**Cordless robotic pool cleaner: product brief**

**Who and why**
- Owners of private in-ground pools who want floor, walls and waterline cleaned without hose, cable or hand work.
- We sell it under our own brand. A contract manufacturer builds it and must be able to prove every unit tight before it ships.

**Use**
- Pools up to 150 m² and 3 m deep, cleaned on one charge; 3 hours' running in normal cleaning.
- Takes leaves and grit as well as silt down to 5 µm; at least 15 m³/h of water while it filters silt.
- Holds 4 litres of debris, 1 kg wet, emptied without turning the machine over.
- The owner lifts it out by hand while it is full of water. It must bear that, and drain within 10 seconds.

**Limits**
- Stored size: 550 mm long, 480 mm wide, 280 mm high.
- Mass: 8 kg dry.
- IP68 at 3 m. Chlorinated or salt water, summer sun.
- With the machine closed, a 12 mm rod pushed into a water outlet must not reach any moving part.
- Filters, brush and other wearing parts can be changed with hand tools.

**Business**
- 100,000 a year.
- Cost ex works: 230 euros, for a shop price near 900.

**Maker**
- A contract maker of household appliances with assembly lines and electronics. In house or from regular suppliers it has sheet metal, machining, casting, plastics and rubber moulding, extrusion, wire and spring work, plating, painting and cut soft goods.

The designer's answer:

**What the pool asks for**

Three metres of water press with 0.029 N/mm². On a wall the machine must press itself on, so it has to be nearly weightless when flooded. Out of the water the opposite holds: I expect about 14 litres inside, so the handle sees (9 + 14) kg × 9.81 = 226 N. I design for 230 N, but a jerk can double the load: all that carries the lift, from grip to chassis, must be reworked for 2 × 230 = 460 N.

**Basket behind, dry box in front**

Stacking the filter basket and the dry parts gives the shortest machine. But the basket is 177 mm deep, and the box with its pumps and ducts takes 178 mm up to the outlets. Together that is 355 mm, against a limit of 280 mm. So they stand one behind the other: a sealed box in front, and behind it a basket under a rear-hinged lid, lifted straight up. The machine comes out 427 mm wide, about 490 mm long over brush and tracks, and 245 mm high.

Water enters a 180 × 30 mm mouth in the floor, lifts a flap, crosses the basket's mesh and a felt-lined frame round it, passes the box and leaves upward through two outlets. The jets push the machine down, and two skirts ending 6 mm above the floor add suction.

**Two pumps instead of one**

One impeller with the same swept area would be 66 × √2 = 93 mm across and would take the middle of the deck, where the finger well, controls and lid release belong. Two 66 mm impellers stand 208 mm apart, clear of them.

With 34 mm pitch at 2,800 rpm and no slip, each moves 3,030 mm² × 1.59 m/s = 17 m³/h. Against both filters I expect about half: 17 m³/h for the pair. Each needs an estimated 0.068 N m. A 20 W motor gives 20 / 293 = 0.068 N m, so there is no margin at the rating, only the 0.12 N m peak; its heat in the closed well has to be tested. Tip clearance is 0.8 mm, so three radial slots in each duct's feet centre it on bosses of the box cover, however the two mouldings shrink.

**Tracks, and what turns them**

Four wheels would be cheaper. But the hull rides 14 mm above the floor, and a higher ridge between axles 353 mm apart would ground it. A track meets the ridge first. Different track speeds steer.

Each side has a 15 W gearmotor, 27:1, then a 17-tooth pinion inside a 72-tooth ring in the front wheel: 114:1 in all. At 35 rpm the belt runs 38 × 10.38 mm × 35/60 = 0.23 m/s. With a 0.3 m brush that sweeps about 745 m² in three hours, five times the largest pool.

I estimate 0.4 N m for each brush half, which is 1 N m at the wheel. Lifting 2 litres of hull clear at the waterline adds 10 N per track, or 0.6 N m. The drive gives 3 N m rated and 6 N m peak. At peak the pinion tooth carries 6 / 0.054 = 111 N over 6.2 mm of shared face, about 40 MPa in acetal. The 8 mm shaft, overhung 34 mm from its bearing, sees about 80 MPa.

The polyurethane belt is moulded 0.6% short and stretched over the wheels, so it has no tensioner.

**A brush without a motor**

A separate brush motor means another sealed shaft, driver and lead. I leave it out to save cost. A 30-tooth gear on the front wheel drives the brush through an idler, 2.5 times as fast as the wheel. The price is strength: a jammed brush takes the whole peak torque, 6 / 0.0225 = 267 N on a tooth. That sets the 12 mm gear width, about 50 MPa in the acetal idler and 60 MPa in the glass-filled brush gear.

**Keeping 3 m of water out**

The motors, the cells and the main and drive boards share one PC-ABS box of flame-retardant grade; only the small key board sits outside it, potted in resin under the control panel. Depth pushes its cover onto the gasket, a 3 mm cord in a 2.3 mm groove, squeezed 23% by 16 screws. Taken as a simple strip, a flat 3 mm floor spanning 138 mm would see 47 MPa. Ribs 7.5 mm deep every 24 mm bring it to about 23 MPa.

Four shafts leave the box, each through two lip seals. The relief valve in the cover is also the port for leak-testing every unit.

**Energy**

The pack holds 21.6 V × 7.8 Ah = 168 Wh, which is 56 W for three hours. All four motors at their rating draw 86 W, and three hours of that would take 30 cells, five rows of six, instead of 18. I keep 18 for mass and cost, and throttle the pumps.

**Sinking gently, lifting safely**

Four foam floats and a steel ballast plate trim the flooded weight to an estimated 3 N. The handle is at the nose, so the machine hangs tail down and drains through four flaps in the tail's floor. A tongue on the chassis, standing inside the upper shell, carries the load across that joint, and a rib under the brow runs from flank to flank, through the hollow grip.

**Processes at 100,000 a year**

Nearly all the plastic is injection moulded, with about 1° of draft and walls of 2 to 3 mm:
- ASA for the outlets, bumper and side covers, which stand in the sun.
- Glass-filled polypropylene for the side frames, ducts and impellers.
- Acetal for wheels and most gears. The water lubricates it, and nylon would swell.

All four wheels come from one tool, although only the front pair uses its gears. Flaps and skirts are pressed silicone. The brush cores are sawn from extruded PVC tube, the stub axles headed from stainless wire, the ballast stamped. Motors, pack, bearings, shaft seals, sensors, connectors and screws are bought.

**Leads, assembly and service**

No lead crosses a moving joint. Four wet leads plug into sockets on the box, reached through the empty basket bay. Leads under the box cover have loops, so it lifts 90 mm while plugged in.

The box is closed and tested first, then screwed into the chassis. The upper shell with its deck follows, then brush halves, nose, side frames, wheels and tracks, and last the filters and lid. For service the side covers unsnap and the tracks stretch off.

**Check against the brief**

- Size: met, 490 × 427 × 245 mm against 550 × 480 × 280.
- Mass: missed. The pieces add up to about 9 kg against 8. Leaving out the ballast would save only 0.25 kg, and thinner walls would weaken box and handle: will the buyer take 9 kg?
- Pool area: to be tested. In three hours the brush sweeps five times 150 m², but the walls come on top of that.
- Three hours: to be tested. It holds at a mean of 56 W, with the pumps throttled; at full power the pack lasts just under two.
- Floor, walls and waterline: to be tested. I estimate 12 N of pressing force with clean felt and unthrottled pumps, and a wall needs 7 N at half speed and 11 N at full. How much throttling leaves has to be worked out. With clogged felt or a basket full of sand it stays on the floor: missed, and open until the pumps push harder or the buyer takes walls with clean filters only.
- Flow: missed, by estimate. I estimate 17 m³/h at full pump speed, of which 17 × 2/3 = 11 m³/h crosses the felt, and less when the pumps are throttled for a long run. The seams need rubber lips and the felt more area; how much has to be worked out against the pumps' torque and the basket's 4.7 litres, since the felt has only 2 mm to the basket.
- Silt to 5 µm: to be tested. The felt is rated 3 µm, but about a third of the flow slips past at the seams on each pass.
- Debris: met, about 4.7 litres against 4, lifted out from above. The 1 kg load is to be tested.
- Lifting full of water: missed. For 460 N the sections of grip and brow, their screws and the chassis tongue have to be worked out, and then tested. The corners of the shell's opening are the place to watch.
- Draining: to be tested, about 7 s estimated.
- IP68 at 3 m: to be tested. Each unit can be proved through the valve's port once a leak limit is worked out.
- Pool water and sun: to be tested, first on the acetal wheels and gears, which chlorine attacks, on the unpainted PC-ABS of deck and lid and on the 301 and 304 springs.
- Outlet safety: met by 1 mm. The largest rod that passes the guard under each outlet is 11 mm; how far the guard gives under a hard push is to be tested.
- Wearing parts: met for filters, tracks and brush, though changing the brush means taking off the side frames and the nose. Missed for the shaft seals, which are pressed in and are a workshop job. All eight can be reached from outside once the pinion or impeller is off. For use by hand, the spare seals need a service kit, not in the model yet, with a puller and two fitting sleeves, one for the 8 mm drive shafts and one for the 5 mm pump shafts. It still needs a trial that the box is tight again afterwards. Not shown for the battery: it is glued down inside the box, and how to free it and reseal the box by hand has to be worked out.
- Cost: not costed; the parts have to be priced against 230 euros. The geared brush, the single wheel tool and the 18-cell pack serve it.
- Volume: not shown. Mould cavities and line times for 100,000 a year have to be planned.

One more weakness: the belt's pull leans the axles slightly, so the side covers are cut back round the wheels. How far frames and belt creep, and what tension that leaves, has to be worked out.

The model that follows still has the 230 N lift, the open seams with the small felt, too little thrust for walls with full filters, and no proven way to change the shaft seals or the battery by hand. All four hold up its release, and so does the buyer's answer on the 9 kg.

design.py (build123d, millimetres) builds the pieces and their assembly, and ends with product, the parts list, where each made piece names the folder of its shop programs. Its other words: bodies: what moves as one, the first standing still; joins: how the copies of a body hold; joints: a tree, each at 0 in the pose drawn; after: joints that move first; holds_by: the pair that keeps a setting, or hand, or load; stops: copies that meet at the end of a range; couples: gears, screws, belts and cables; followers: pushed along until they touch; rolls: how it runs on the floor; springs: their two ends; cables: drawn only; order: each copy with the way it comes from, and how far; show: about six seconds of the product at work; comes_out: pulls right out; along: threaded on before the wire is fixed; bends: pressed aside as the other moves; in_place: wound, tied or threaded where it sits; limbs: a latch, tab or flap that bends as part of its piece; yearly: how many are made in a year; spec: the ratings, loads, sizes and flows of such a product; turn: leaves its place by turning; aside: pushed off its place meanwhile; drives: what moves each axis; tools: tool points with their payload. Part 1 of 4:

FILE: design.py
"""Cordless tracked pool cleaner: front toward -y, the flank with the two fittings (its left) at +x."""
import functools
import math

from build123d import *


# ---- Mouldings and thread-forming screws
WALL, THIN, BOX_WALL = 2.5, 2.0, 3.0
DRAFT, LEAST_DRAFT, SHUT_OFF = 1.0, 0.55, 4  # the last where the halves of a mould shut on each other
SEAM, BLEND, PRESS = 0.5, 3, 0.08
ROOT = 0.8  # radius at the roots of ribs; where walls meet, it is half the wall
RELIEF = (1, 0.45)  # width and depth of the round-bottomed groove in a corner that another piece fills
CANOPY_SEAM = 0.2  # close, since the pumps draw unfiltered water through it
BIG, SMALL = 3.5, 2.9
PILOT = {BIG: 2.8, SMALL: 2.3}
CLEAR = {BIG: 3.9, SMALL: 3.2}
BOSS = {BIG: 7.0, SMALL: 6.0}
WELL = 8.6  # room for a screw's head and its driver

# ---- Running gear. Its pieces are drawn with x along the robot, y up, and z outward from the side frame's face.
FRAME_X, FRAME_T, FRAME_R = 172, 3, 60.6
AXLE_Z = 66
BELT_R, BELT_T, RIB_H, LUG_H = 61, 3, 2, 2.9
BELT_Z, TREAD_RIBS = (1.5, 39), 54
WHEEL_R, WHEEL_TEETH, RUN_TEETH = 61.3, 38, 34
BELT_PITCH = 2 * math.pi * (WHEEL_R + BELT_T / 2) / WHEEL_TEETH  # of the fitted track, in the middle of its thickness
AXLE_Y = RUN_TEETH * BELT_PITCH / 2
BELT_Y = AXLE_Y - 1.2  # the track is moulded 0.6 % short, and so is fitted with 24 N of tension
RIM_Z, WEB_Z, HUB_Z, FLANGE_Z = (3.5, 31), (26, 28.5), (9.5, 28), 29
AXLE_D, AXLE_END, AXLE_HEAD = 10, 29.5, (15, 2.5)
AXLE_TAP, AXLE_DRILL = 10, 13  # depths of the M4 hole
BUSH_BORE, BUSH_D, BUSH_L, BUSH_FLANGE = 10.2, 14, 7, 1.2
MODULE, BACKLASH, FACE, TOOTH_DRAFT = 1.5, 0.3, 8, 0.7
RING_TEETH, PINION_TEETH, SUN_TEETH, IDLER_TEETH, BRUSH_TEETH = 72, 17, 30, 17, 12
GEAR_Z, PINION_Z, FLAT_L = 2.5, 16.2, 15
DRIVE_Y = -AXLE_Y + MODULE * (RING_TEETH - PINION_TEETH) / 2
BRUSH_Y, BRUSH_Z = -210, 37
BRUSH_REACH = math.hypot(BRUSH_Y + AXLE_Y, BRUSH_Z - AXLE_Z)
SUN_TO_IDLER, IDLER_TO_BRUSH = MODULE * (SUN_TEETH + IDLER_TEETH) / 2, MODULE * (IDLER_TEETH + BRUSH_TEETH) / 2
IDLER_ANGLE = math.degrees(math.atan2(BRUSH_Z - AXLE_Z, BRUSH_Y + AXLE_Y)
                           - math.acos((SUN_TO_IDLER ** 2 + BRUSH_REACH ** 2 - IDLER_TO_BRUSH ** 2) / (2 * SUN_TO_IDLER * BRUSH_REACH)))
IDLER_Y = -AXLE_Y + SUN_TO_IDLER * math.cos(math.radians(IDLER_ANGLE))
IDLER_Z = AXLE_Z + SUN_TO_IDLER * math.sin(math.radians(IDLER_ANGLE))
IDLER_FACE, IDLER_PIN = 12, 9.4  # a jammed brush stalls the drive at 270 N on a tooth: 50 MPa in the idler, 60 in the glass-filled brush gear
IDLER_RING, IDLER_RIB = 15, (2.1, 7)  # behind the idler's pin: the ring's diameter, and the thickness and height of its ribs
IDLER_RIBS = [(-38, 38), (-8, 44), (36, 46), (90, 32), (142, 22), (210, 18), (273, 14)]  # direction and length; the first lies along the load
IDLER_END, BRUSH_GEAR_END, SUN_END = (GEAR_Z + IDLER_FACE + more for more in (0.2, 0.5, 1.3))
CAP_D, CAP_T = 18, 2
FRAME_SCREWS, FRAME_SEAT, GUSSET_R = [(y, z) for y in (-158, 0, 158) for z in (-33, 33)], 4, 8.5
RAIL_L, RAIL_RIBS = 270, (20, 50, 84, 124)
COVER_POSTS, COVER_HOOKS = [(-95, 0), (95, 0)], [(y, z) for y in (-105, 0, 105) for z in (-46, 46)]
HOOK_W = 24
COVER_Z, COVER_EDGE, COVER_RIM, COVER_BEVEL = 41, 38, 32, 11
RELIEF_START, RELIEF_Z = 148, RIM_Z[1] + 3  # round the wheels, which lean under the track's pull, the cover's rim is cut back
RING_D, HUB_CAP_D, HUB_HOLE, RING_SEAT = 91, 66, 62, 38.8
CAP_GATE_R, CAP_FOOT = 28.5, RING_SEAT - THIN - 2.4  # the hub cap is gated on a lug inside its skirt
RING_GATE_R, GATE_RELIEF = 39, (3.6, 0.6)  # the gate on the ring's back, and the groove in the side cover that takes its vestige

# ---- Brush
SKINS, SKIN_L, SKIN_R, FIN_ROWS, FIN_RAKE, FIN_START = 4, 37.5, 22.5, 12, 3, -1.7
FIN_R = BRUSH_Z + 1.2  # the fins bend on the floor
BRUSH_X = 3.8
BRUSH_END = BRUSH_X + SKINS * SKIN_L
CORE_FLATS, CORE_WALL, PLUG_L, CENTRE_PIN = 34, 2, 12, (6, 30)
FLOOD_D, FLOOD_R = 4.6, 10  # holes through which the cores fill and drain

# ---- Chassis, all of it
FLOOR_Z, SILL_Z, TUB_X = 14, 136, 165
TUB_SIDE = [(-170, FLOOR_Z, 8), (218, FLOOR_Z), (222, 150), (-205.6, 150), (-204.5, 88, 8), (-170.7, 53, 8)]
TUB_PLAN = [(TUB_X, -230), (TUB_X, 188, 16), (0, 219.5, 700)]
SILL_PLAN = [(181.5, -149), (181.5, 178), (173, 190), (0, 224, 750)]
TONGUE_PLAN, TONGUE_Y, TONGUE_Z, TONGUE_T = [(171, -149), (171, 187.1, 6), (0, 225.3, 670)], -121, 146, 1.8
MOUTH, MOUTH_Y, THROAT_Z = (180, 30), 54, 42
RIM = [(-205.5, 112), (-170, 123)]  # y and height of the front rim, on which the bulkhead lies
BULKHEAD_Y, BULKHEAD_ROOT, GROMMET_D, GROMMET_Z = -143, 3.4, 16, 150
HANDLE_POSTS, HANDLE_POST_Z = [(-138, -185), (138, -185)], 198
BAND_POSTS, BAND_POST_Z = [(x, y) for x in (-146, 146) for y in (8, 120)], 160
BOX_FEET, BOX_FOOT_Z = [(x, y) for x in (-112, 112) for y in (-145, -45)], 24
SKIRT_Y, SKIRT_L, SKIRT_DROP, SKIRT_PEGS = (28, 110), 230, 8, (-90, -30, 30, 90)
DRAINS, DRAIN, DRAIN_PEGS = [(x, 168) for x in (-100, -34, 34, 100)], (62, 36), [(-18, -12), (18, -12)]  # lowest when it hangs by its handle
GUIDE_X, GUIDE_Y, GUIDE_H, GUIDE_CATCH = 67, 20, 24, 10
PEG_HOLE = 4

# ---- Nose: hood, bumper, handle trim
HOOD_R, HOOD_X, HOOD_BACK = 60, FRAME_X - FRAME_T, -178
WINDOW_X, WINDOW_Z, CHEEK_Y, CHEEK_Z = 156.5, 81, -220, 26
FACET_ANGLE, FACET_DEPTH = 29, 2.4
HOOD_SCREWS = [(-AXLE_Y - 54.5 * math.cos(math.radians(a)), AXLE_Z + 54.5 * math.sin(math.radians(a))) for a in (35, -5)]
UPSTAND_Y, UPSTAND_X, UPSTAND_Z = -198, 124, 165.5
BUMPER_SCREWS = [(x, 141) for x in (-112, -60, 60, 112)]
FLOAT, FLOAT_X, FLOAT_Z, FLOAT_PEG = (98, 35, 43), 75, 143.5, 86
TRIM_SCREWS = [(-40, -186), (40, -186)]
# height, y of the nose, y and x of the corner, corner radius, x at the rear end
BUMPER_ROWS = [(100, -214.5, -208, 174, 46, 184), (156, -220.5, -212, 167, 38, 173), (212, -198, -195.5, 155, 22, 159.5)]
CREASE, FACET_LEAN, BUMPER_TOP = (0, -220, 156), 21.8, 204.5
OPENING = [(97, 10, 22), (139, 70)]
SONAR_Y, SONAR_Z = -200.5, 133
BEZEL_GATE = (0, SONAR_Z + 9.3)  # on the back of the bezel's collar; a notch in the hood takes its vestige

# ---- Upper body
FLANK_X, FLANK_Z, FLANK_LEAN, FLARE_R, LIP_X = 173.7, 147, 12.5, 10, 182
# y, height of the ridge, radius of the crown, radius of the shoulder
HULL_ROWS = [(-210, 208.5, 2700, 17), (-180, 223.5, 2450, 16), (-150, 232.5, 2200, 15), (-120, 238, 1900, 14),
             (-90, 241.5, 1700, 14), (-60, 243.5, 1600, 14), (-30, 244.5, 1500, 15), (0, 244.5, 1380, 16),
             (30, 243.5, 1270, 18), (60, 241, 1180, 20), (90, 237, 1120, 21), (120, 232.5, 1090, 22),
             (150, 228, 1080, 23), (180, 224, 1080, 23), (210, 221, 1080, 23), (240, 219, 1080, 23)]
BROW = [(0, -202.4, 3000), (153, -198.4, 28), (215, -110), (215, 270)]
TAIL = [(120, 214, 750, 183), (250, 202, 420, 146)]  # height, y of the middle, radius in plan, x of the corner
BROW_LINE = [(-280, 100), (-128.4, 100), (-193, 206.5, 18), (-280, 208)]
CANOPY_LINE = [(-185, 247.6), (-128, 217, 100), (84, 174.5, 16), (137, 201.5, 50), (192, 249), (192, 275), (-185, 275)]
LID_SEAM = [(0, 6), (39, 6, 8), (49, -7.5, 6), (142, -7.5, 40), (190, 14)]
SPOILER_X, SPOILER_Y, SPOILER_R, SHELF_Z = 111, 170, 825, 210.5
CREST = [(178, 222), (212, 225.4)]  # y and height of the lip that rises in the spoiler's middle
SPOILER_SCREWS = [(-92, 172), (-52, 176), (52, 176), (92, 172)]
HINGE_Y, HINGE_Z, HINGE_X, HINGE_PIN, LID_OPEN, POCKET_Z = 195, 211.5, 32, (4, 20), 100, 198.5
LUG_PITCH, LUG_T, LUG_R, ARM_T, ARM_R, HEEL_R, HEEL_SET = 8, 3.2, 4.6, 4.2, 5.2, 8.8, 1.5
ARM_BORE = HINGE_PIN[0] - 0.03  # snug on the pin's shank; its knurl holds it
LEAD_D, LEAD_X, LEAD_Z, LEAD_CLIPS = 3.5, 160, 164, (30, 85)  # the way of the charging lead
VENTS = [(-101, -167), (101, -167), (-133, 176), (133, 176)]
POD_Y, POD_Z, POD, POD_H, POD_FACE = (-103, 144.5), 161.5, (47, 28), 9, 26
FITTING_D, FITTING_HEAD = 16, 19  # M16 x 1 sensors and socket
GRIP_X, GRIP_SCREWS, GRIP_SEAT = 115, [(x, -177) for x in (-90, -32, 32, 90)], 212.5
GRIP_SIDE = [(-194.4, 205.3, 3), (-157.5, 209.7, 9), (-156.4, 235), (-195.2, 235)]
BROW_RIB_T, BROW_RIB_Y, BROW_RIB_Z, BROW_GUSSET, POST_GUSSET_Z = 1.2, -164, GRIP_SEAT + 0.5, (20, 11), 206
DECK_FRONT, DECK_FRONT_Z = [(-123, -134), (123, -134)], 212
DECK_REAR, DECK_REAR_Z = [(-47, -22), (47, -22)], 226
BAND_OPENING = [(58.5, -153.5, 6), (58.5, -138, 2), (122, -117, 20), (143, -94.5, 30), (143, -20, 8), (63, -20, 4), (63, -38, 4)]
SCOOP_Y, SCOOP_Z = -151, 181
PANEL_Y, PANEL_Z, PANEL_TILT, PANEL_T = -74.5, 237.8, 10.3, 1.5
PANEL = [(29, -23.5, 10), (48, 19, 2)]
KEY_D, KEY_RING, KEY_BOX, KEY_BOX_H, KEY_BOARD, KEY_BOARD_Z = 19, 25, (46, 31), 20, (41, 26), -8.5
KEY_WELL, KEY_FLOOR, KEY_TRAVEL, MAGNET = 20.6, -5.8, 3, (5, 2)
MAGNET_Z = KEY_FLOOR + KEY_TRAVEL + 0.4
KEY_SCREWS, KEY_PLUG = [(-16, 0), (16, 0)], (0, 0)
GRILLE = [(66, -127, 6), (111, -106, 60), (144, -77, 36), (144.5, -20, 8), (66, -20, 8)]
RECESS = [(62, -147, 7), (121, -126, 60), (148.5, -90, 36), (147.5, -17, 10), (62, -17, 10)]
GRILLE_Z, GRILLE_TOP, GRILLE_FALL = 214, (68, -24, 242.5), (-0.103, 0.149)
GRILLE_SCREWS = [(69.6, -32), (140.8, -32), (69.6, -112)]
VANES, VANE_X, VANE_PITCH, VANE_RUN, VANE_DROP, VANE_T = 5, 83, 11, 7.5, 8.5, 2.4
VANE_CREST, VANE_ENDS = 4, (-116.5, -111, -105.5, -98.5, -89.5)  # how far the vanes arch over the rim at the front, and the y at which each comes down
GUARD_HUB, GUARD_RING, GUARD_SPOKES, GUARD_T = 20, 44, 8, 1.6
BUTTON_Y, BUTTON_D, BUTTON_Z, BUTTON_STOP, BUTTON_TRAVEL = -15.5, 31, 244.6, 225, 6.5
CATCH_TRAVEL, CAM_Y = 4, -12
BACKING, BACKING_Y = (2.2, 2.6), CAM_Y + 2.2  # posts behind the button's cams
RAMP = CATCH_TRAVEL / BUTTON_TRAVEL
CATCH_Z, CATCH_T, CATCH_W, CATCH_Y, NOSE_W, NOSE_Y, CAM_X = BUTTON_STOP - 15, 4, 26, (-36, 3), 12, 10.3, 8
KEEPER, KEEPER_Y, KEEPER_Z = (44, 2.2), 8.4, CATCH_Z - 6
LEAF, LEAF_AT, LEAF_FOOT, LEAF_SCREW, LEAF_PEG, LEAF_FREE = (56, 7, 0.6), (73, 7.4, 197), 21, 10, 17, 11  # the lid's spring
LEAF_RISE = math.degrees(math.asin((KEEPER_Z - LEAF_AT[2] - LEAF[2]) / LEAF[0]))
SPRING_D, SPRING_WIRE, SPRING_FREE, SPRING_Y = 4.5, 0.45, 22, (-40.6, -24)
RETURN_D, RETURN_WIRE, RETURN_FREE, RETURN_L = 5.5, 0.5, 23, 18  # the button's own spring: 2.2 N at rest, 5 N pressed
LATCH_SCREWS, LATCH_Z = [(-23, BUTTON_Y), (23, BUTTON_Y)], BUTTON_STOP - 1.5 - BUTTON_TRAVEL

# ---- Dry box and pumps, all of it
BOX, BOX_Y, BOX_Z, BOX_FLANGE = (280, 138, 8), -94, (36, 104), 12
BOX_SCREWS = [(x, BOX_Y + y) for x in (-122, -61, 0, 61, 122) for y in (-76.5, 76.5)] + [(x, y) for x in (-147.5, 147.5) for y in (-101, -40)]
BOX_SCREWS += [(x, -167.5) for x in (-141, 141)]  # at the corners ahead of the motor ports
GASKET_D, GASKET_DEPTH, GASKET_OUT = 3, 2.3, 1
PORT_D, PORT_X, PORT_SCREW, MOTOR_X = 42, 150, 22, 136
MOTOR_PCD, MOTOR_PILOT, MOTOR_PLATE, BONDED_SEAL = 28, 22, 4.2, (3.05, 6.35, 1.2)  # flange of a 36 mm planetary gearhead: four M3
SHAFT_D, SHAFT_FLAT, SEAL_D, SEAL_L, SNOUT_D, SNOUT_X = 8, 3, 16, 5, 20.6, FRAME_X + 0.5
SHAFT_SLIP = 0.03  # the shaft is ground to 8 e7: its bearing slides on, so that no press loads the gearbox
SEAL_SEAT = SNOUT_X - 0.5 - 3 * SEAL_L  # a bearing, then two seals
DOME, DOME_Z = (142, 122, 12), 122
SOCKETS, TRANSDUCER, RELIEF_VALVE = [(x, -53) for x in (-45, -15, 15, 45)], (0, -124), (0, -88)  # a hand reaches the sockets through the basket's bay
SOCKET_D, PLUG_Z = 12, 36  # M12 x 1 mounting; the top of a straight M8 plug on its socket
BALLAST, BALLAST_Y, BALLAST_PITCH, BALLAST_HOLE = (264, 30, 4), -142.5, 72, 4.8
PUMPS, PUMP_D, PUMP_Z, PUMP_EAR, PUMP_SHAFT, PUMP_SEAL = [(104, -62), (-104, -62)], 42, 160, 22.3, 5, 14
PUMP_PILOT, PUMP_NOSE, PUMP_FLAT, WASHER_T = 12, 4, 1.5, 0.8
DUCT_SEAL, DUCT_GAP = (68, 78, 3), 2
UPPER_FLOAT, UPPER_FLOAT_AT, UPPER_FLOAT_PEG = (80, 29, 91), (114, -126, 115), 18
DUCT_D, DUCT_Z, DUCT_LEG, DUCT_FOOT_Z, DUCT_SLOT = 67.6, 178, 45, 118, 1
IMPELLER_D, IMPELLER_Z, IMPELLER_H, BLADES = 66, 184, 16, 3
BATTERY, BATTERY_Y, PAD_T = (168, 68, 38), -80, 3
TRAY_Z = BOX_Z[0] + BOX_WALL + PAD_T - 0.9 + BATTERY[2]  # the tray squeezes the pad
TRAY_FEET, TRAY_FOOT_Z = [(x, BATTERY_Y + y) for x in (-38, 38) for y in (-42.5, 42.5)], 50
BOARD_T = 1.6
MAIN_BOARD, MAIN_HOLES, MAIN_Z = (130, 68), [(x, y) for x in (-60, 60) for y in (-29, 29)], TRAY_Z + 10
MAIN_PLUGS = {"battery": (0, -34), "key": (-45, -34), "front": (-22, -34), "side": (22, -34), "charge": (45, -34), "data": (0, 14),
              "left power": (65, -14), "left signal": (65, 9), "right power": (-65, -14), "right signal": (-65, 9)}
DRIVE_PLUGS = {"power": (-16, -14), "signal": (-17, 11), "track": (0, -33), "pump": (0, 33)}
DRIVE_BOARD, DRIVE_HOLES, DRIVE_AT, DRIVE_Z = (46, 78), [(x, y) for x in (-18.5, 18.5) for y in (-34.5, 34.5)], (111, -72), 48

# ---- Filters, all of it
BASKET, BASKET_Y, BASKET_Z, BASKET_RIM = (250, 124, 14), 82, (22.5, 200), 7
SLEEVE_OUT = 5.5
PANE_Z, MESH_T, FELT_T = (50, 176), 0.5, 1.5
LONG_PANES, SHORT_PANES = (4, 54, 48), (2, 45, 39)  # count, pitch, width
CHIMNEY, CHIMNEY_Y = (192, 58, 4), 62
FLAP, FLAP_Y, FLAP_HINGE, FLAP_SCREWS = (190, 54, 1.5), 61, 73, [(x, 81) for x in (-70, 0, 70)]
FLAP_COLLAR, FLAP_RIB, FLAP_RIBS, FLAP_RIB_PITCH, FLAP_WEB = (5.2, 1.2), (3, 5), 13, 15, 0.8
COVER_GRIP_H, COVER_SKIRT, COVER_RIB, COVER_RIBS = 32.3, 8, (1.5, 12.5), (-124, -100, -48, 48, 100)
EYES, TAB, LATCH_W, BARB, BARB_Y, PAD = (-32, 32), (12, 4), 20.6, 0.9, 4, (8, 5)


# ======== Drawing aids ========
SIDE = Plane.YZ
AFT = Plane(origin=(0, 0, 0), x_dir=(-1, 0, 0), z_dir=(0, 1, 0))
FACET = Plane(origin=CREASE, x_dir=(-1, 0, 0), z_dir=(0, math.cos(math.radians(FACET_LEAN)), -math.sin(math.radians(FACET_LEAN))))
PANEL_AT = Pos(0, PANEL_Y, PANEL_Z) * Rot(X=PANEL_TILT)
CUT, KEEP = Mode.SUBTRACT, Mode.INTERSECT


def tan(angle):
    return math.tan(math.radians(angle))


def polar(r, angle, x=0, y=0):
    return x + r * math.cos(math.radians(angle)), y + r * math.sin(math.radians(angle))


def rect(w, h, r=0, x=0, y=0):
    return [(x - w / 2, y - h / 2, r), (x + w / 2, y - h / 2, r), (x + w / 2, y + h / 2, r), (x - w / 2, y + h / 2, r)]


def both(half):
    """The corners of the +x half, and their mirror images."""
    return [*half, *((-c[0], *c[1:]) for c in reversed(half) if c[0])]


def pair(shape):
    return [shape, shape.mirror(Plane.YZ)]


def outline(corners, inset=0, z=0):
    """A closed line through corners (x, y, radius), counter-clockwise, moved inward by inset."""
    points, runs = [Vector(c[0], c[1], z) for c in corners], []
    for k, (p, c) in enumerate(zip(points, corners)):
        a, b = (p - points[k - 1]).normalized(), (points[(k + 1) % len(points)] - p).normalized()
        turn = math.atan2(a.cross(b).Z, a.dot(b))
        p += Vector(-a.Y - b.Y, a.X + b.X).normalized() * (inset / math.cos(turn / 2))
        if len(c) > 2 and c[2]:
            r = max(c[2] - inset * math.copysign(1, turn), 0.3)
            leg = r * abs(math.tan(turn / 2))
            runs.append((p - a * leg, p + (b - a).normalized() * r * (1 / math.cos(turn / 2) - 1), p + b * leg))
        else:
            runs.append((p,))
    edges = []
    for run, following in zip(runs, runs[1:] + runs[:1]):
        if len(run) == 3:
            edges.append(Edge.make_three_point_arc(*run))
        if (following[0] - run[-1]).length > 1e-6:
            edges.append(Edge.make_line(run[-1], following[0]))
    return Wire(edges)


def lofted(*wires):
    return Solid.make_loft(list(wires), ruled=True)


def stepped(corners, *levels, on=Plane.XY):
    """A solid through one outline at levels (z, inset)."""
    return on * lofted(*(outline(corners, inset, z) for z, inset in levels))


def prism(corners, z0, z1, draft=0, inset=0, on=Plane.XY):
    """An outline at z0, drawn to z1; it narrows on the way by the draft."""
    if draft:
        return stepped(corners, (z0, inset), (z1, inset + abs(z1 - z0) * tan(draft)), on=on)
    return on * Solid.extrude(Face(outline(corners, inset, z0)), (0, 0, z1 - z0))


def across(corners, half=250, inset=0):
    """A side view (y, z), drawn right across the robot."""
    return prism(corners, -half, half, inset=inset, on=SIDE)


def turned(*profile, at=(0, 0), on=Plane.XY):
    """A profile (r, z), revolved."""
    face = Face(Wire.make_polygon([(r, 0, z) for r, z in profile]))
    return on * Solid.revolve(face, 360, Axis.Z).moved(Pos(*at))


def rod(at, d, z0, z1, draft=0, on=Plane.XY):
    """A round of diameter d at z0, which narrows toward z1 by the draft."""
    return turned((0, z0), (d / 2, z0), (d / 2 - abs(z1 - z0) * tan(draft), z1), (0, z1), at=at, on=on)


def boss(at, size, tip, root, on=Plane.XY):
    return rod(at, BOSS[size], tip, root, -0.7, on)


def pilot(at, size, mouth, floor, on=Plane.XY):
    """The cored hole for a thread-forming screw, with its lead-in."""
    r, way = PILOT[size] / 2 + 0.05, math.copysign(1, floor - mouth)
    return turned((0, mouth), (r + 0.4, mouth), (r, mouth + 0.4 * way), (r - abs(floor - mouth) * tan(LEAST_DRAFT), floor), (0, floor), at=at, on=on)


def well(at, floor, mouth, t=0, on=Plane.XY):
    """The way of a screw's head down to its seat; with t, the wall round it."""
    return rod(at, WELL + 2 * t, floor - math.copysign(t, mouth - floor), mouth, -0.7, on)


def at_level(edges, z):
    """Those of the edges that lie flat at height z."""
    return edges.filter_by(lambda edge: all(abs((edge @ f).Z - z) < 0.01 for f in (0, 0.4, 1)))


def rounded(solid, z, r):
    """The solid with its edges at height z rounded."""
    return solid.fillet(r, at_level(solid.edges(), z))


def stadium(r, half=AXLE_Y):
    return rect(2 * (half + r), 2 * r, r)


def octagon(flats):
    return [polar(flats / 2 / math.cos(math.pi / 8), 22.5 + 45 * k) for k in range(8)]


def gear_outline(teeth, z, addendum=0.95, dedendum=1.25, backlash=BACKLASH, inset=0):
    """Involute teeth, 20 degrees, with a tooth on +x."""
    pitch = MODULE * teeth / 2
    base, tip, root = pitch * math.cos(math.radians(20)), pitch + addendum * MODULE - inset, pitch - dedendum * MODULE - inset
    involute = lambda r: math.degrees(math.tan(a := math.acos(min(base / r, 1))) - a)
    half = lambda r: 90 / teeth - math.degrees(backlash / 4 / pitch + inset / base) + involute(pitch) - involute(r)
    start, edges = max(base, root), []
    radii = [start + (tip - start) * f for f in (0, 0.12, 0.35, 0.65, 1)]
    for k in range(teeth):
        a = 360 * k / teeth
        at = lambda r, way, a=a: (*polar(r, a + way * half(r)), z)
        if root < base:
            edges.append(Edge.make_line(at(root, -1), at(start, -1)))
        edges += [Edge.make_spline([at(r, -1) for r in radii]), Edge.make_line(at(tip, -1), at(tip, 1)), Edge.make_spline([at(r, 1) for r in radii[::-1]])]
        if root < base:
            edges.append(Edge.make_line(at(start, 1), at(root, 1)))
        edges.append(Edge.make_line(at(root, 1), at(root, -1, a + 360 / teeth)))
    return Wire(edges)


def gear(teeth, z0, z1, **form):
    return Solid.extrude(Face(gear_outline(teeth, z0, **form)), (0, 0, z1 - z0))


def drafted_gear(teeth, z0, z1):
    """A wide gear that narrows from z0 to z1. Its mate narrows the other way, so that they bear over the whole face."""
    inset = abs(z1 - z0) * tan(TOOTH_DRAFT) / 2
    return lofted(gear_outline(teeth, z0, inset=-inset), gear_outline(teeth, z1, inset=inset))


def flatted(d, flats, z0, z1, draft=0):
    """A round with a flat at each of these x."""
    low, high = min(*flats, 0) or -d, max(*flats, 0) or d
    return rod((0, 0), d, z0, z1, draft) & prism(rect(high - low, 2 * d, 0, (high + low) / 2), z0, z1, draft)


# ======== Upper body: band, deck, lid and spoiler are cut from one skin. t is the depth under that skin. ========
def hull_section(k, t):
    y, ridge, crown, shoulder = HULL_ROWS[k]
    a, b = HULL_ROWS[max(k - 1, 0)], HULL_ROWS[min(k + 1, len(HULL_ROWS) - 1)]
    ridge, shoulder = ridge - t * math.hypot(1, (b[1] - a[1]) / (b[0] - a[0])), shoulder - t
    out, up = Vector(*polar(1, FLANK_LEAN)), Vector(*polar(1, 90 + FLANK_LEAN))
    foot, centre = Vector(FLANK_X, FLANK_Z) - out * t, Vector(0, ridge - crown)
    start = foot - out * shoulder - centre
    middle = centre + start + up * (math.sqrt(start.dot(up) ** 2 - start.dot(start) + (crown - shoulder) ** 2) - start.dot(up))
    top = (middle - centre).normalized()
    flare = foot + out * (FLARE_R + t)
    lip = Vector(LIP_X - t, flare.Y - math.sqrt((FLARE_R + t) ** 2 - (flare.X - LIP_X + t) ** 2))
    base = Vector(lip.X + (lip.Y - SILL_Z + t) * tan(2), SILL_Z - t)
    runs = [(base, lip), (lip, flare + (lip + foot - flare * 2).normalized() * (FLARE_R + t), foot), (foot, middle + out * shoulder),
            (middle + out * shoulder, middle + (out + top).normalized() * shoulder, middle + top * shoulder)]
    flip = lambda p: Vector(-p.X, p.Y)
    runs += [(runs[-1][-1], Vector(0, ridge), flip(runs[-1][-1])), *([flip(p) for p in run[::-1]] for run in runs[::-1]), (flip(base), base)]
    return Wire([(Edge.make_line if len(run) == 2 else Edge.make_three_point_arc)(*((p.X, y, p.Y) for p in run)) for run in runs])


@functools.cache
def hull(t):
    return Solid.make_loft([hull_section(k, t) for k in range(len(HULL_ROWS))])


def bow(y, r, z):
    """A plan whose rear end is an arc through y."""
    edge = y - r + math.sqrt(r * r - 200 ** 2)
    return Wire([Edge.make_three_point_arc((200, edge, z), (0, y, z), (-200, edge, z)),
                 *Wire.make_polygon([(-200, edge, z), (-200, -260, z), (200, -260, z), (200, edge, z)], close=False).edges()])


def tail(t):
    plans = []
    for z, y, r, x in TAIL:
        slope = math.asin((x - 30) / r)
        vertex = y + r * (1 / math.cos(slope) - 1)
        corner = vertex - x * math.tan(slope)
        plans.append(outline(both([(x + 40, -270), (x + 40, corner - 90), (x, corner, 20), (0, vertex, r)]), t, z))
    return lofted(*plans)


def brow(t):
    return prism(both(BROW), 120, 260, 3, t - 90 * tan(3))


def before_spoiler(back):
    return lofted(*(bow(SPOILER_Y + back - (z - 225) * tan(2), SPOILER_R, z) for z in (190, 270)))


def under_canopy():
    """All that lies under the line between the black canopy and the grey band."""
    return prism(rect(440, 520), 100, 247) - across(CANOPY_LINE, inset=CANOPY_SEAM)


def seam_cut(way):
    """The lid's side of the seam (1), or the deck's (-1)."""
    line = [*((-c[0], *c[1:]) for c in LID_SEAM[:0:-1]), *LID_SEAM[1:]]
    corners = [*line, (190, 270), (-190, 270)] if way > 0 else [(-190, -270), (190, -270), *line[::-1]]
    return stepped(corners, (160, -1.5), (260, 0))


def pod_plane(y):
    return Plane(origin=(FLANK_X - (POD_Z - FLANK_Z) * tan(FLANK_LEAN), y, POD_Z), x_dir=(0, 1, 0), z_dir=(polar(1, FLANK_LEAN)[0], 0, polar(1, FLANK_LEAN)[1]))


def band_body(t):
    with BuildPart() as body:
        add(hull(t))
        for end in (tail(t), brow(t)):
            add(end, mode=KEEP)
            fillet(body.edges(Select.NEW).filter_by(lambda edge: (edge @ 0.5).Z > 170 and abs((edge @ 0.5).Y) > 160), max(BLEND - t, WALL / 2))
        add(across(CANOPY_LINE, inset=-t), mode=CUT)
        if t == WALL:
            fillet(body.edges(Select.NEW), WALL / 2)
        add(prism(rect(2 * SPOILER_X, 110, 0, 0, 185), POCKET_Z - t, 250, -2, -t), mode=CUT)
        if t == WALL:
            fillet(at_level(body.edges(), POCKET_Z - t).sort_by(Axis.Y)[-1], WALL / 2)
        add([well(at, BAND_POST_Z + WALL, 220, t) for at in BAND_POSTS] + [well(at, DECK_FRONT_Z, 240, t) for at in DECK_FRONT], mode=CUT)
        if t == WALL:
            fillet(body.edges(Select.NEW), ROOT)
        add([well(at, DECK_REAR_Z - WALL, 180, WALL - t) for at in DECK_REAR])
    return body.part


def band_openings():
    return [prism(both(BAND_OPENING), 165, 240, -DRAFT), prism(rect(*BASKET, 0, BASKET_Y), 165, 240, -DRAFT, -BASKET_RIM - 1.5)]


def hinge_lug(x):
    """A lug round the hinge pin, with a rib that runs forward under the lid."""
    low, top = POCKET_Z - 1, HINGE_Z + LUG_R
    side = [(156, low), (HINGE_Y + LUG_R + 0.3, low), (HINGE_Y + LUG_R, top, LUG_R - 0.5), (HINGE_Y - LUG_R, top, LUG_R - 0.5),
            (HINGE_Y - LUG_R - 0.3, HINGE_Z - ARM_R - 0.5), (168, HINGE_Z - ARM_R - 0.5)]
    return across(side) & prism(rect(LUG_T, 100, 0, x, HINGE_Y), top, low, -LEAST_DRAFT)


def lid_stop(x):
    """The wall between the lugs on which the heels of the open lid bear."""
    return prism(rect(2 * LUG_PITCH, 3.2, 0, x, HINGE_Y - HEEL_SET - 1.7), HINGE_Z - ARM_R - 0.4, POCKET_Z - 1, -DRAFT)


def lid_dam():
    """A wall under the lid's shelf, so that the pumps draw no water past the hinges."""
    top = SHELF_Z - WALL - SEAM
    with BuildPart() as dam:
        add(prism(rect(2 * SPOILER_X + 2, 40, 0, 0, SPOILER_Y), POCKET_Z - 1, top))
        add(lofted(bow(SPOILER_Y + 2.2, SPOILER_R, POCKET_Z - 1), bow(SPOILER_Y + 2, SPOILER_R, top)), mode=KEEP)
        add(lofted(bow(SPOILER_Y - 0.2, SPOILER_R, POCKET_Z - 1), bow(SPOILER_Y, SPOILER_R, top)), mode=CUT)
        add(pair(prism(rect(2 * LUG_PITCH, 40, 0, HINGE_X, SPOILER_Y), HINGE_Z - ARM_R - 0.8, top)), mode=CUT)
    return dam.part


def hinge_gussets():
    gusset = across([(210, TONGUE_Z + 1), (230, TONGUE_Z + 1), (230, POCKET_Z), (155, POCKET_Z), (155, POCKET_Z - 5)])
    return [gusset & prism(rect(1.4, 200, 0, s * HINGE_X + x, 200), 140, POCKET_Z, -LEAST_DRAFT) for s in (-1, 1) for x in (-LUG_PITCH, LUG_PITCH)]


def lead_forks():
    """They pinch the charging lead."""
    slot = prism([(LEAD_X - LEAD_D / 2, 157), (LEAD_X + LEAD_D / 2, 157), (LEAD_X + 1.6, LEAD_Z + 2, 1.5), (LEAD_X - 1.6, LEAD_Z + 2, 1.5)], -200, 200, on=Plane.XZ)
    return [prism(rect(18, 1.4, 0, LEAD_X + 4.6, y), 158, 210, -LEAST_DRAFT) - slot for y in LEAD_CLIPS]


def leaf_seat():
    x, y, z = LEAF_AT
    return [prism(rect(LEAF_FOOT - 1, 2.4, 0, x + LEAF_FOOT / 2, y), z, z - 8.5, -DRAFT), boss((x + LEAF_SCREW, y), SMALL, z, z - 8), rod((x + LEAF_PEG, y), 2, z, z + 1.5, 3)]


def brow_rib():
    """From flank to flank, it carries the lift past the corners of the finger well."""
    return prism(rect(400, BROW_RIB_T, 0, 0, BROW_RIB_Y), BROW_RIB_Z, 235, -LEAST_DRAFT)


def brow_gusset(x, y, low):
    """Along the handle, on both sides of a boss."""
    reach, rise = BROW_GUSSET
    side = [(x - BOSS[SMALL] / 3, low), (x + BOSS[SMALL] / 3, low), (x + reach, low + rise), (x - reach, low + rise)]
    return prism(side, -200, 200, on=Plane.XZ) & prism(rect(400, BROW_RIB_T, 0, 0, y), low, 235, -LEAST_DRAFT)


def grip_web(x, y):
    """Behind one of the grip's bosses; the grip's rear wall bears on it."""
    return across(GRIP_SIDE, inset=THIN + 0.2) & prism(rect(BROW_RIB_T, 30, 0, x, y + 15), BROW_RIB_Z, 235, -LEAST_DRAFT)


def make_shell_band():
    with BuildPart() as room:
        add(band_body(WALL))
        add(hinge_gussets(), mode=CUT)
        fillet(room.edges(Select.NEW).filter_by(lambda edge: edge.length > 20), ROOT)
        add(brow_rib(), mode=CUT)
        fillet(room.edges(Select.NEW).filter_by(lambda edge: edge.length > 20), ROOT / 2)
        add([boss(at, BIG, HANDLE_POST_Z, 230) for at in HANDLE_POSTS] + [boss(at, SMALL, GRIP_SEAT, 235) for at in GRIP_SCREWS], mode=CUT)
        add([brow_gusset(*at, POST_GUSSET_Z) for at in HANDLE_POSTS] + [brow_gusset(*at, BROW_RIB_Z) for at in GRIP_SCREWS], mode=CUT)
        add([grip_web(*at) for at in GRIP_SCREWS], mode=CUT)
        add(lead_forks(), mode=CUT)
    with BuildPart() as band:
        add(band_body(0))
        add(room.part, mode=CUT)
        add(across(BROW_LINE), mode=CUT)
        add(band_openings(), mode=CUT)
        add([hinge_lug(s * HINGE_X + k * LUG_PITCH) for s in (-1, 1) for k in (-1, 0, 1)])
        add([*pair(lid_stop(HINGE_X)), lid_dam(), *leaf_seat()])
        fillet(at_level(band.edges(), POCKET_Z).filter_by(lambda edge: 154 < (edge @ 0.5).Y < HINGE_Y + LUG_R + 1 and abs((edge @ 0.5).X) < SPOILER_X + 1), ROOT)
        add(pilot((LEAF_AT[0] + LEAF_SCREW, LEAF_AT[1]), SMALL, LEAF_AT[2], LEAF_AT[2] - 11), mode=CUT)
        add(rod((HINGE_Y, HINGE_Z), HINGE_PIN[0] + 0.3, -70, 70, on=SIDE), mode=CUT)
        add([rod((y, POD_Z), FITTING_D + 1.6, 160, 180, on=SIDE) for y in POD_Y], mode=CUT)
        add([prism(rect(9, 1.2, 0, *at), 210, 235) for at in VENTS], mode=CUT)
        add([pilot(at, BIG, HANDLE_POST_Z, HANDLE_POST_Z + 16) for at in HANDLE_POSTS] + [pilot(at, SMALL, GRIP_SEAT, GRIP_SEAT + 8.5) for at in GRIP_SCREWS], mode=CUT)
        add([rod(at, CLEAR[BIG], z - 4, z + 4) for places, z in ((BAND_POSTS, BAND_POST_Z), (DECK_FRONT, DECK_FRONT_Z), (DECK_REAR, DECK_REAR_Z)) for at in places], mode=CUT)
    return band.part


def grip_body(t):
    with BuildPart() as body:
        add(across(GRIP_SIDE, inset=t))
        add(prism(rect(2 * GRIP_X, 80, 0, 0, -177), 240, 200, 3, t), mode=KEEP)
        if t:
            fillet(body.edges(Select.NEW).filter_by(lambda edge: (edge @ 0.5).Z < 230), ROOT)
        add([well(at, GRIP_SEAT - THIN, 200, t) for at in GRIP_SCREWS], mode=CUT)
        if t:
            fillet(body.edges(Select.NEW), ROOT)
    return body.part


def over_grip():
    return across([(-235, 198.7), (-120, 236.3), (-120, 270), (-235, 270)])


def grip_slots():
    """The way of the brow's rib through the grip's ends."""
    return pair(prism(rect(8, BROW_RIB_T + 1.2, 0, GRIP_X - THIN, BROW_RIB_Y), BROW_RIB_Z - 0.4, 230, -DRAFT))


def make_handle_grip():
    with BuildPart() as grip:
        add(grip_body(0))
        add([grip_body(THIN), over_grip(), *grip_slots()], mode=CUT)
        add([rod(at, CLEAR[SMALL], 205, GRIP_SEAT + 1) for at in GRIP_SCREWS], mode=CUT)
    return grip.part


def scoop(t):
    """The finger well behind the handle, with the control pod standing in it."""
    with BuildPart() as pod:
        add(stepped(both([(PANEL[0][0], PANEL_Y - 23.5, PANEL[0][2] + 0.5), (60, PANEL_Y + 45)]), (170, t - 16), (250, t + 3)))
        add(PANEL_AT * prism(rect(200, 200), -t, 60), mode=CUT)
        if t == WALL:
            fillet(pod.edges(Select.NEW), WALL / 2)
    with BuildPart() as hollow:
        add(lofted(outline(both([(45 + t, -175), (45 + t, -128 + 0.4 * t, 8 + t)]), z=SCOOP_Z - t),
                   outline(both([(58 + t, -175), (58 + t, -42 + 1.6 * t, 8 + t)]), z=250)))
        add(pod.part, mode=CUT)
    return hollow.part


def deck_body(t):
    with BuildPart() as body:
        add(hull(t))
        add(scoop(t), mode=CUT)
        if t == WALL:
            fillet(body.edges(Select.NEW).filter_by(lambda edge: (edge @ 0.5).Y > -170), ROOT / 2)
        add(pair(rounded(lofted(outline(GRILLE, -0.4 - t, GRILLE_Z - t), outline(RECESS, -t, 247)), GRILLE_Z - t, ROOT / 2 + t)), mode=CUT)
        if t == WALL:
            fillet(body.edges(Select.NEW), ROOT)
    return body.part


def under_deck():
    """As under_canopy, but the finger well and the outlets hang through it."""
    with BuildPart() as below:
        add(under_canopy())
        add(prism(both([(58, SCOOP_Y), (58.5, -143), (129, -140), (150, -92), (150, 30)]), 240, 170, 0.6), mode=CUT)
    return below.part


def deck_openings():
    """For the key's box, and for the outlets, in each of which a web keeps fingers from the impeller."""
    z = GRILLE_Z - 4, GRILLE_Z + 1
    with BuildPart() as outlet:
        add(rod((0, 0), DUCT_D + 0.6, *z))
        add([rod((0, 0), GUARD_HUB, *z), rod((0, 0), GUARD_RING + 2 * GUARD_T, *z) - rod((0, 0), GUARD_RING, *z)], mode=CUT)
        add([prism(rect(DUCT_D, GUARD_T, 0, DUCT_D / 2), *z).rotate(Axis.Z, 360 * (k + 0.5) / GUARD_SPOKES) for k in range(GUARD_SPOKES)], mode=CUT)
    return [prism(rect(KEY_BOX[0] + 1, KEY_BOX[1] + 1.5, 3, 0, PANEL_Y + 0.2), 225, 250), *(window.moved(Pos(*at)) for at in PUMPS for window in outlet.solids())]


def make_deck():
    bore = BUTTON_D + 0.4
    with BuildPart() as room:
        add(deck_body(WALL))
        add([boss(at, BIG, DECK_FRONT_Z, 240) for at in DECK_FRONT] + [boss(at, BIG, DECK_REAR_Z, 250) for at in DECK_REAR], mode=CUT)
        add([boss(at, SMALL, LATCH_Z, 250) for at in LATCH_SCREWS] + [rod((0, BUTTON_Y), bore + 4, BUTTON_STOP, 250, -DRAFT)], mode=CUT)
        add([prism(rect(w, 2, 0, 0, y), CATCH_Z + z, 250, -0.6) for w, y, z in ((NOSE_W - 1, 3, CATCH_T + 0.3), (CATCH_W - 2, -34, CATCH_T + 0.6))], mode=CUT)  # ribs over the catch
    with BuildPart() as deck:
        add(deck_body(0))
        add(room.part, mode=CUT)
        add(seam_cut(1), mode=CUT)
        add(under_deck(), mode=CUT)
        add(deck_openings(), mode=CUT)
        add(turned((0, BUTTON_STOP), (bore / 2, BUTTON_STOP), (bore / 2 - 0.2, 243), (bore / 2 + 3.5, 246), (0, 246), at=(0, BUTTON_Y)), mode=CUT)
        add([pilot(at, BIG, DECK_FRONT_Z, DECK_FRONT_Z + 17) for at in DECK_FRONT] + [pilot(at, BIG, DECK_REAR_Z, DECK_REAR_Z + 15) for at in DECK_REAR], mode=CUT)
        add([pilot(at, SMALL, LATCH_Z, LATCH_Z + 18) for at in LATCH_SCREWS], mode=CUT)
        add([rod((s * x, y), CLEAR[SMALL], GRILLE_Z - 3, GRILLE_Z + 0.5) for s in (-1, 1) for x, y in GRILLE_SCREWS], mode=CUT)
        crown = deck.faces().sort_by(SortBy.AREA)[-1]
        fillet(crown.edges().filter_by(lambda edge: abs((edge @ 0.5).X) < 58 and SCOOP_Y < (edge @ 0.5).Y < -40), BLEND)  # round the finger well
    return deck.part


def grille_top(x, y):
    return GRILLE_TOP[2] + GRILLE_FALL[0] * (x - GRILLE_TOP[0]) + GRILLE_FALL[1] * (y - GRILLE_TOP[1])


def along_vanes(section):
    """A section (x, depth under the grille's face), drawn along the vanes."""
    face = Face(Wire.make_polygon([(x, 0, grille_top(x, 0) - depth) for x, depth in section]))
    return Solid.extrude(face, (0, -150, -150 * GRILLE_FALL[1]))


def vane_crest(x, front):
    """The upper edge of a vane, which rises toward the front and is rounded down to the rim there."""
    rear = GRILLE[-1][1] - 2
    side = [(front, -1), (rear, -1), (rear, -0.1), (front + 8, VANE_CREST + 0.3, 14), (front, 0)]
    fin = along_vanes([(x, 0.3), (x - VANE_T, 0.3), (x - VANE_T + 0.5, -VANE_CREST - 1), (x - 0.5, -VANE_CREST - 1)])
    return fin & across([(y + 0.1 * h * (1 if y < -60 else -1), grille_top(x, y) + h, *r) for y, h, *r in side])


def make_left_grille():
    with BuildPart() as vanes:
        add([along_vanes([(x, 0.3), (x - VANE_T, 0.3), (x - VANE_T - VANE_RUN, VANE_DROP), (x - VANE_RUN, VANE_DROP)])
             for x in (VANE_X + k * VANE_PITCH for k in range(VANES))])
        add(prism(GRILLE, GRILLE_Z, 250, inset=1.5), mode=KEEP)
    with BuildPart() as grille:
        add(prism(GRILLE, GRILLE_Z, 250, DRAFT))
        add(prism(GRILLE, GRILLE_Z, 250, 0.6, 3), mode=CUT)
        add([boss(at, SMALL, GRILLE_Z, 250) for at in GRILLE_SCREWS])
        add(along_vanes([(50, 0), (160, 0), (160, -40), (50, -40)]), mode=CUT)
        add(vanes.part)
        add([vane_crest(VANE_X + k * VANE_PITCH, front) for k, front in enumerate(VANE_ENDS)])
        add([pilot(at, SMALL, GRILLE_Z, grille_top(*at) - 2.5) for at in GRILLE_SCREWS], mode=CUT)
    return grille.part


def make_right_grille():
    with BuildPart() as grille:
        add(make_left_grille())
        mirror(about=Plane.YZ, mode=Mode.REPLACE)
    return grille.part


def lid_body(t):
    with BuildPart() as step:
        add(prism(rect(380, 120, 0, 0, 200), SHELF_Z - t, 260))
        add(before_spoiler(-t), mode=CUT)
        if not t:
            fillet(at_level(step.edges(), SHELF_Z).sort_by(Axis.Y)[0], WALL / 2)
    with BuildPart() as body:
        add(hull(t))
        add(step.part, mode=CUT)
        if t == WALL:
            fillet(body.edges(Select.NEW).filter_by(lambda edge: (edge @ 0.5).Z > SHELF_Z - t + 0.1), WALL / 2)
    return body.part


def under_lid():
    """As under_canopy, but the shelf for the spoiler hangs through it."""
    with BuildPart() as shelf:
        add(prism(rect(2 * (SPOILER_X - SEAM), 100, 0, 0, 170), 246, 204, 0.6))
        add(before_spoiler(15), mode=KEEP)
    with BuildPart() as below:
        add(under_canopy())
        add([shelf.part, prism(rect(KEEPER[0] + 16, 30), KEEPER_Z - 6, 246)], mode=CUT)
    return below.part


def keeper_window(reach=20):
    return prism(rect(NOSE_W + 1.5, 6.5, 0, 0, CATCH_Z + 3.05), -reach, 12, on=AFT)


def hinge_arm(x):
    """An arm round the hinge pin, whose heel meets the stop when the lid is open."""
    low, top, slope = HINGE_Z - ARM_R, HINGE_Z + 7, LID_OPEN - 90 + DRAFT
    on_heel = lambda reach: polar(reach, slope, *polar(HEEL_SET, slope - 90, HINGE_Y, HINGE_Z))
    root = on_heel(math.sqrt(ARM_R ** 2 - HEEL_SET ** 2))
    side = [(SPOILER_Y - 2, low), (root[0] - 0.3, low, ARM_R - 0.7), root, on_heel(HEEL_R), (on_heel(HEEL_R)[0] - 0.5, top, 2), (SPOILER_Y - 2, top)]
    return across(side) & stepped(rect(ARM_T, 100, 0, x, HINGE_Y), (low, 0.05), (SHELF_Z - 1, 0), (on_heel(HEEL_R)[1], 0), (top, 0.1))

def arm_rib(x):
    """It leads a hinge arm forward under the crown."""
    low = HINGE_Z - ARM_R
    return across([(100, 233), (152, low), (SPOILER_Y - 1.5, low), (SPOILER_Y - 1.5, 224), (100, 234.3)]) & prism(rect(1.7, 200, 0, x, 140), low, 236, -LEAST_DRAFT)


def make_lid():
    arms = [s * HINGE_X + k * LUG_PITCH / 2 for s in (-1, 1) for k in (-1, 1)]
    with BuildPart() as room:
        add(lid_body(WALL))
        add(prism(rect(*KEEPER, 0, 0, KEEPER_Y), KEEPER_Z, 250, -LEAST_DRAFT), mode=CUT)  # keeper for the catch
        fillet(room.edges(Select.NEW), ROOT / 2)
        add([arm_rib(x) for x in arms], mode=CUT)
        fillet(room.edges(Select.NEW).filter_by(lambda edge: edge.length > 30), ROOT)
    with BuildPart() as lid:
        add(lid_body(0))
        add(room.part, mode=CUT)
        add(seam_cut(-1), mode=CUT)
        add(under_lid(), mode=CUT)
        add([hinge_arm(x) for x in arms])
        add(rod((HINGE_Y, HINGE_Z), ARM_BORE, -70, 70, on=SIDE), mode=CUT)
        add([keeper_window(), *(rod(at, CLEAR[SMALL], SHELF_Z - 3, SHELF_Z + 1) for at in SPOILER_SCREWS)], mode=CUT)
    return lid.part


def spoiler_plan():
    with BuildPart() as plan:
        add(prism(rect(2 * (SPOILER_X - SEAM), 90, 0, 0, 195), 200, 240, 0.6))
        add(tail(0), mode=KEEP)
        add(before_spoiler(SEAM), mode=CUT)
    return plan.part


def spoiler_body(t):
    arch = lambda y, z: Wire([Edge.make_three_point_arc((100, y, z - 10.5), (0, y, z), (-100, y, z - 10.5)),
                              *Wire.make_polygon([(-100, y, z - 10.5), (-100, y, 190), (100, y, 190), (100, y, z - 10.5)], close=False).edges()])
    return hull(t) + lofted(*(arch(y, z - t) for y, z in CREST))


def make_spoiler():
    with BuildPart() as room:
        add(spoiler_body(WALL))
        add([boss(at, SMALL, SHELF_Z, 230) for at in SPOILER_SCREWS], mode=CUT)
        add([prism(rect(1.5, 10, 0, x, y + 7), SHELF_Z, 230, -LEAST_DRAFT) for x, y in SPOILER_SCREWS], mode=CUT)  # feet on the lid's shelf
    with BuildPart() as spoiler:
        add(spoiler_body(0))
        add(spoiler_plan(), mode=KEEP)
        add(room.part, mode=CUT)
        add([pilot(at, SMALL, SHELF_Z, SHELF_Z + 9) for at in SPOILER_SCREWS], mode=CUT)
    return spoiler.part


def pod_body(t):
    return lofted(outline(rect(*POD, POD[1] / 2 - 0.5), 1.3 * t, 0), outline(rect(POD_FACE, POD_FACE, POD_FACE / 2 - 0.5), 0.9 * t, POD_H - 2 * t))


def make_flank_pod():
    with BuildPart() as pod:
        add(pod_body(0))
        add(pod_body(THIN), mode=CUT)
        add(rod((0, 0), FITTING_D + 4, 0, POD_H - 1, -DRAFT))
        add(turned((0, 0), (FITTING_D / 2 + 0.15, 0), (FITTING_D / 2 + 0.25, POD_H - 3), (FITTING_HEAD / 2 + 0.1, POD_H - 3),
                   (FITTING_HEAD / 2 + 0.2, POD_H - 1), (FITTING_HEAD / 2 + 1.2, POD_H), (0, POD_H)), mode=CUT)
    return pod.part


# ======== Controls and lid catch ========
def key_room():
    """In it stand the bosses for the board, and the wall of the closed well in which the flooded key moves."""
    with BuildPart() as room:
        add(prism(rect(*KEY_BOX, 3), 0, -KEY_BOX_H, -0.6, 1.7))
        add(rod((0, 0), KEY_WELL + 2.8, 0, KEY_FLOOR - 1.2, DRAFT), mode=CUT)
        fillet(at_level(room.edges(), 0), ROOT)
        add([boss(at, SMALL, KEY_BOARD_Z, 0) for at in KEY_SCREWS], mode=CUT)
    return room.part


def make_control_panel():
    with BuildPart() as panel:
        add(prism(both(PANEL), 0, PANEL_T, 10))
        add(prism(rect(*KEY_BOX, 3), 0, -KEY_BOX_H, 0.6))
        fillet(at_level(panel.edges(), 0).filter_by(lambda edge: abs((edge @ 0.5).X) <= KEY_BOX[0] / 2 and abs((edge @ 0.5).Y) <= KEY_BOX[1] / 2), ROOT / 2)
        add(key_room(), mode=CUT)
        add([rounded(rod((0, 0), KEY_WELL, PANEL_T, KEY_FLOOR, LEAST_DRAFT), KEY_FLOOR, ROOT / 2), *(pilot(at, SMALL, KEY_BOARD_Z, 0) for at in KEY_SCREWS)], mode=CUT)
    return panel.part


def make_key_ring():
    with BuildPart() as ring:
        add(turned((KEY_D / 2, 0), (KEY_RING / 2, 0), (KEY_RING / 2 - 0.3, 1.3), (KEY_D / 2 + 1.5, 1.3), (KEY_D / 2, 0.6)))
    return ring.part


def make_power_key():
    """Water gets under the key through two slits, so that depth doesn't press it. It carries a magnet toward the sensor under its well."""
    r, skirt, tip, pocket = KEY_D / 2 - 0.3, KEY_WELL / 2 - 0.2, KEY_FLOOR + KEY_TRAVEL, MAGNET[0] / 2
    with BuildPart() as key:
        add(turned((0, 2.6), (r - 0.9, 2.4), (r, 2), (r, PANEL_T), (skirt, PANEL_T), (skirt - 0.1, KEY_FLOOR), (skirt - 1.5, KEY_FLOOR), (skirt - 1.9, 1.7), (pocket + 1.5, 1.8),
                   (pocket + 1.3, tip), (pocket - 0.4, tip), (pocket - 0.4, MAGNET_Z), (pocket, MAGNET_Z), (pocket, MAGNET_Z + MAGNET[1]), (0, MAGNET_Z + MAGNET[1])))
        add(pair(prism(rect(3, 1.5, 0, skirt - 1), KEY_FLOOR, PANEL_T - 0.4) + prism(rect(1, 1.5, 0, r + 0.5), 0, PANEL_T)), mode=CUT)
    return key.part


def make_key_potting():
    """Clear resin, poured into the upturned panel: it seals the board, its plug and the jacket of the lead, and leaves no air for the depth to squeeze."""
    under, level = KEY_BOARD_Z - BOARD_T, 1 - KEY_BOX_H
    with BuildPart() as resin:
        add(key_room() & prism(rect(*KEY_BOX), 0, level))
        add([lift(under) * make_key_board(), *(rod(at, CLEAR[SMALL], under, KEY_BOARD_Z) for at in KEY_SCREWS)], mode=CUT)
        add([rod(at, 5.6, under, under - 2.4) for at in KEY_SCREWS], mode=CUT)
        # What it flows round: the board's parts, the plug and the lead
        add([prism(rect(15, 17, 1), KEY_BOARD_Z, KEY_BOARD_Z + 1.3), prism(rect(14, 7, 1, *KEY_PLUG), under, under - 4.5), rod(KEY_PLUG, LEAD_D, under, level)], mode=CUT)
    return resin.part


def make_release_button():
    r, low = BUTTON_D / 2, BUTTON_STOP - 1.5
    cam = [(CAM_Y, CATCH_Z + 3), (CAM_Y + 2, CATCH_Z + 3), (CAM_Y + 2.3, BUTTON_Z - 1), (CAM_Y - 9 * RAMP - 0.3, BUTTON_Z - 1), (CAM_Y - 9 * RAMP, CATCH_Z + 12)]
    with BuildPart() as button:
        add(turned((0, BUTTON_Z), (r - 0.8, BUTTON_Z), (r - 0.22, BUTTON_Z - 0.7), (r, BUTTON_STOP), (r + 1.3, BUTTON_STOP), (r + 1.3, low),
                   (r - 1.8, low), (r - 2, BUTTON_Z - WALL), (0, BUTTON_Z - WALL), at=(0, BUTTON_Y)))
        add(pair(across(cam) & prism(rect(1.9, 40, 0, CAM_X, BUTTON_Y), CATCH_Z + 3, BUTTON_Z, -0.6)))
        seat = CATCH_Z + RETURN_L
        for across_it, z0, z1 in ((RETURN_D + 1.5, seat, BUTTON_Z - 1), (RETURN_D - 2 * RETURN_WIRE - 0.4, seat - 3, seat)):  # a stepped cross seats the spring
            add([prism(rect(*size, 0, 0, BUTTON_Y), z0, z1, -0.6, 0.04 * (z0 < seat)) for size in ((across_it, 1.3), (1.3, across_it))])
    return button.part


def make_catch():
    top = CATCH_Z + CATCH_T
    plan = both([(SPRING_D / 2 + 0.3, SPRING_Y[1]), (SPRING_D / 2 + 0.3, CATCH_Y[0]), (CATCH_W / 2, CATCH_Y[0], 1), (CATCH_W / 2, CATCH_Y[1], 1), (NOSE_W / 2, CATCH_Y[1]), (NOSE_W / 2, NOSE_Y, 1)])
    slot_end = BACKING_Y + BACKING[1] + CATCH_TRAVEL + 0.5
    with BuildPart() as catch:
        add(prism(plan, CATCH_Z, top, DRAFT))
        add(across([(NOSE_Y + 0.2, CATCH_Z + 0.6), (NOSE_Y + 0.2, top + 1), (NOSE_Y - 4.2, top + 1)]), mode=CUT)  # lead-in for the lid
        add(pair(across([(CAM_Y + 3 * RAMP, CATCH_Z), (slot_end, CATCH_Z), (slot_end + 0.1, top), (CAM_Y - RAMP, top)]) & prism(rect(3, 40, 0, CAM_X, BUTTON_Y), CATCH_Z, top, -DRAFT)), mode=CUT)  # ramps for the button
        add(prism(rect(RETURN_D + 0.7, RETURN_D + 0.7 + CATCH_TRAVEL, 3, 0, BUTTON_Y + CATCH_TRAVEL / 2), CATCH_Z, top, -DRAFT), mode=CUT)  # way for the button's spring
    return catch.part


def catch_room():
    return rect(CATCH_W + 0.6, CATCH_Y[1] - SPRING_Y[0], 0.8, 0, (CATCH_Y[1] + SPRING_Y[0]) / 2)


def make_catch_housing():
    with BuildPart() as housing:
        add(prism(catch_room(), CATCH_Z - THIN, LATCH_Z, -DRAFT, 0.1 - THIN))
        add(prism(rect(56, 10, 4.5, 0, BUTTON_Y), LATCH_Z - THIN, LATCH_Z))
        add([prism(catch_room(), CATCH_Z, LATCH_Z, -0.6), prism(rect(NOSE_W + 0.6, 10, 0, 0, CATCH_Y[1]), CATCH_Z, LATCH_Z, -SHUT_OFF)], mode=CUT)
        add([prism(rect(3.2, 6, 0, s * CAM_X, BACKING_Y - 3), CATCH_Z - THIN, CATCH_Z) for s in (-1, 1)] + [rod(at, CLEAR[SMALL], 220, LATCH_Z) for at in LATCH_SCREWS], mode=CUT)
        groove = prism(catch_room(), CATCH_Z, CATCH_Z - RELIEF[1]) - prism(catch_room(), CATCH_Z, CATCH_Z - RELIEF[1], inset=RELIEF[0])
        add(rounded(groove, CATCH_Z - RELIEF[1], ROOT / 2), mode=CUT)
        add(pair(prism(rect(*BACKING, 0, CAM_X, BACKING_Y + BACKING[1] / 2), CATCH_Z, LATCH_Z, DRAFT)))  # they take the ramps' thrust, so that the button can't tilt and stick
        add(rod((0, BUTTON_Y), RETURN_D - 2 * RETURN_WIRE - 0.5, CATCH_Z, CATCH_Z + 4, 3))  # seats the button's spring
    return housing.part


def coil(d, wire, length):
    with BuildPart() as spring:
        with BuildSketch():
            Circle(d / 2)
            Circle(d / 2 - wire, mode=CUT)
        extrude(amount=length)
    return spring.part


def make_catch_spring():
    return coil(SPRING_D, SPRING_WIRE, SPRING_Y[1] - SPRING_Y[0])


def make_button_spring():
    return coil(RETURN_D, RETURN_WIRE, RETURN_L)


def make_lid_spring():
    """A leaf that lifts the released lid by 7 mm: 4.4 N under the keeper, against 1.2 N of weight."""
    arm, width, thick = LEAF
    with BuildPart() as leaf:
        with BuildSketch(Plane.XZ):
            with BuildLine():
                Line((LEAF_FOOT, 0), (0, 0))
                bend = JernArc((0, 0), (-1, 0), 5 * thick, -LEAF_RISE)
                Line(bend @ 1, bend @ 1 + (bend % 1) * (arm - bend.length / 2))
                offset(amount=thick, side=Side.RIGHT)
            make_face()
        extrude(amount=width / 2, both=True)
        add([rod((LEAF_SCREW, 0), CLEAR[SMALL], 0, thick), rod((LEAF_PEG, 0), 2.2, 0, thick)], mode=CUT)
    return leaf.part


# ======== Nose ========
def round_axle(r, x0=-200, x1=200):
    return rod((-AXLE_Y, AXLE_Z), 2 * r, x0, x1, on=SIDE)
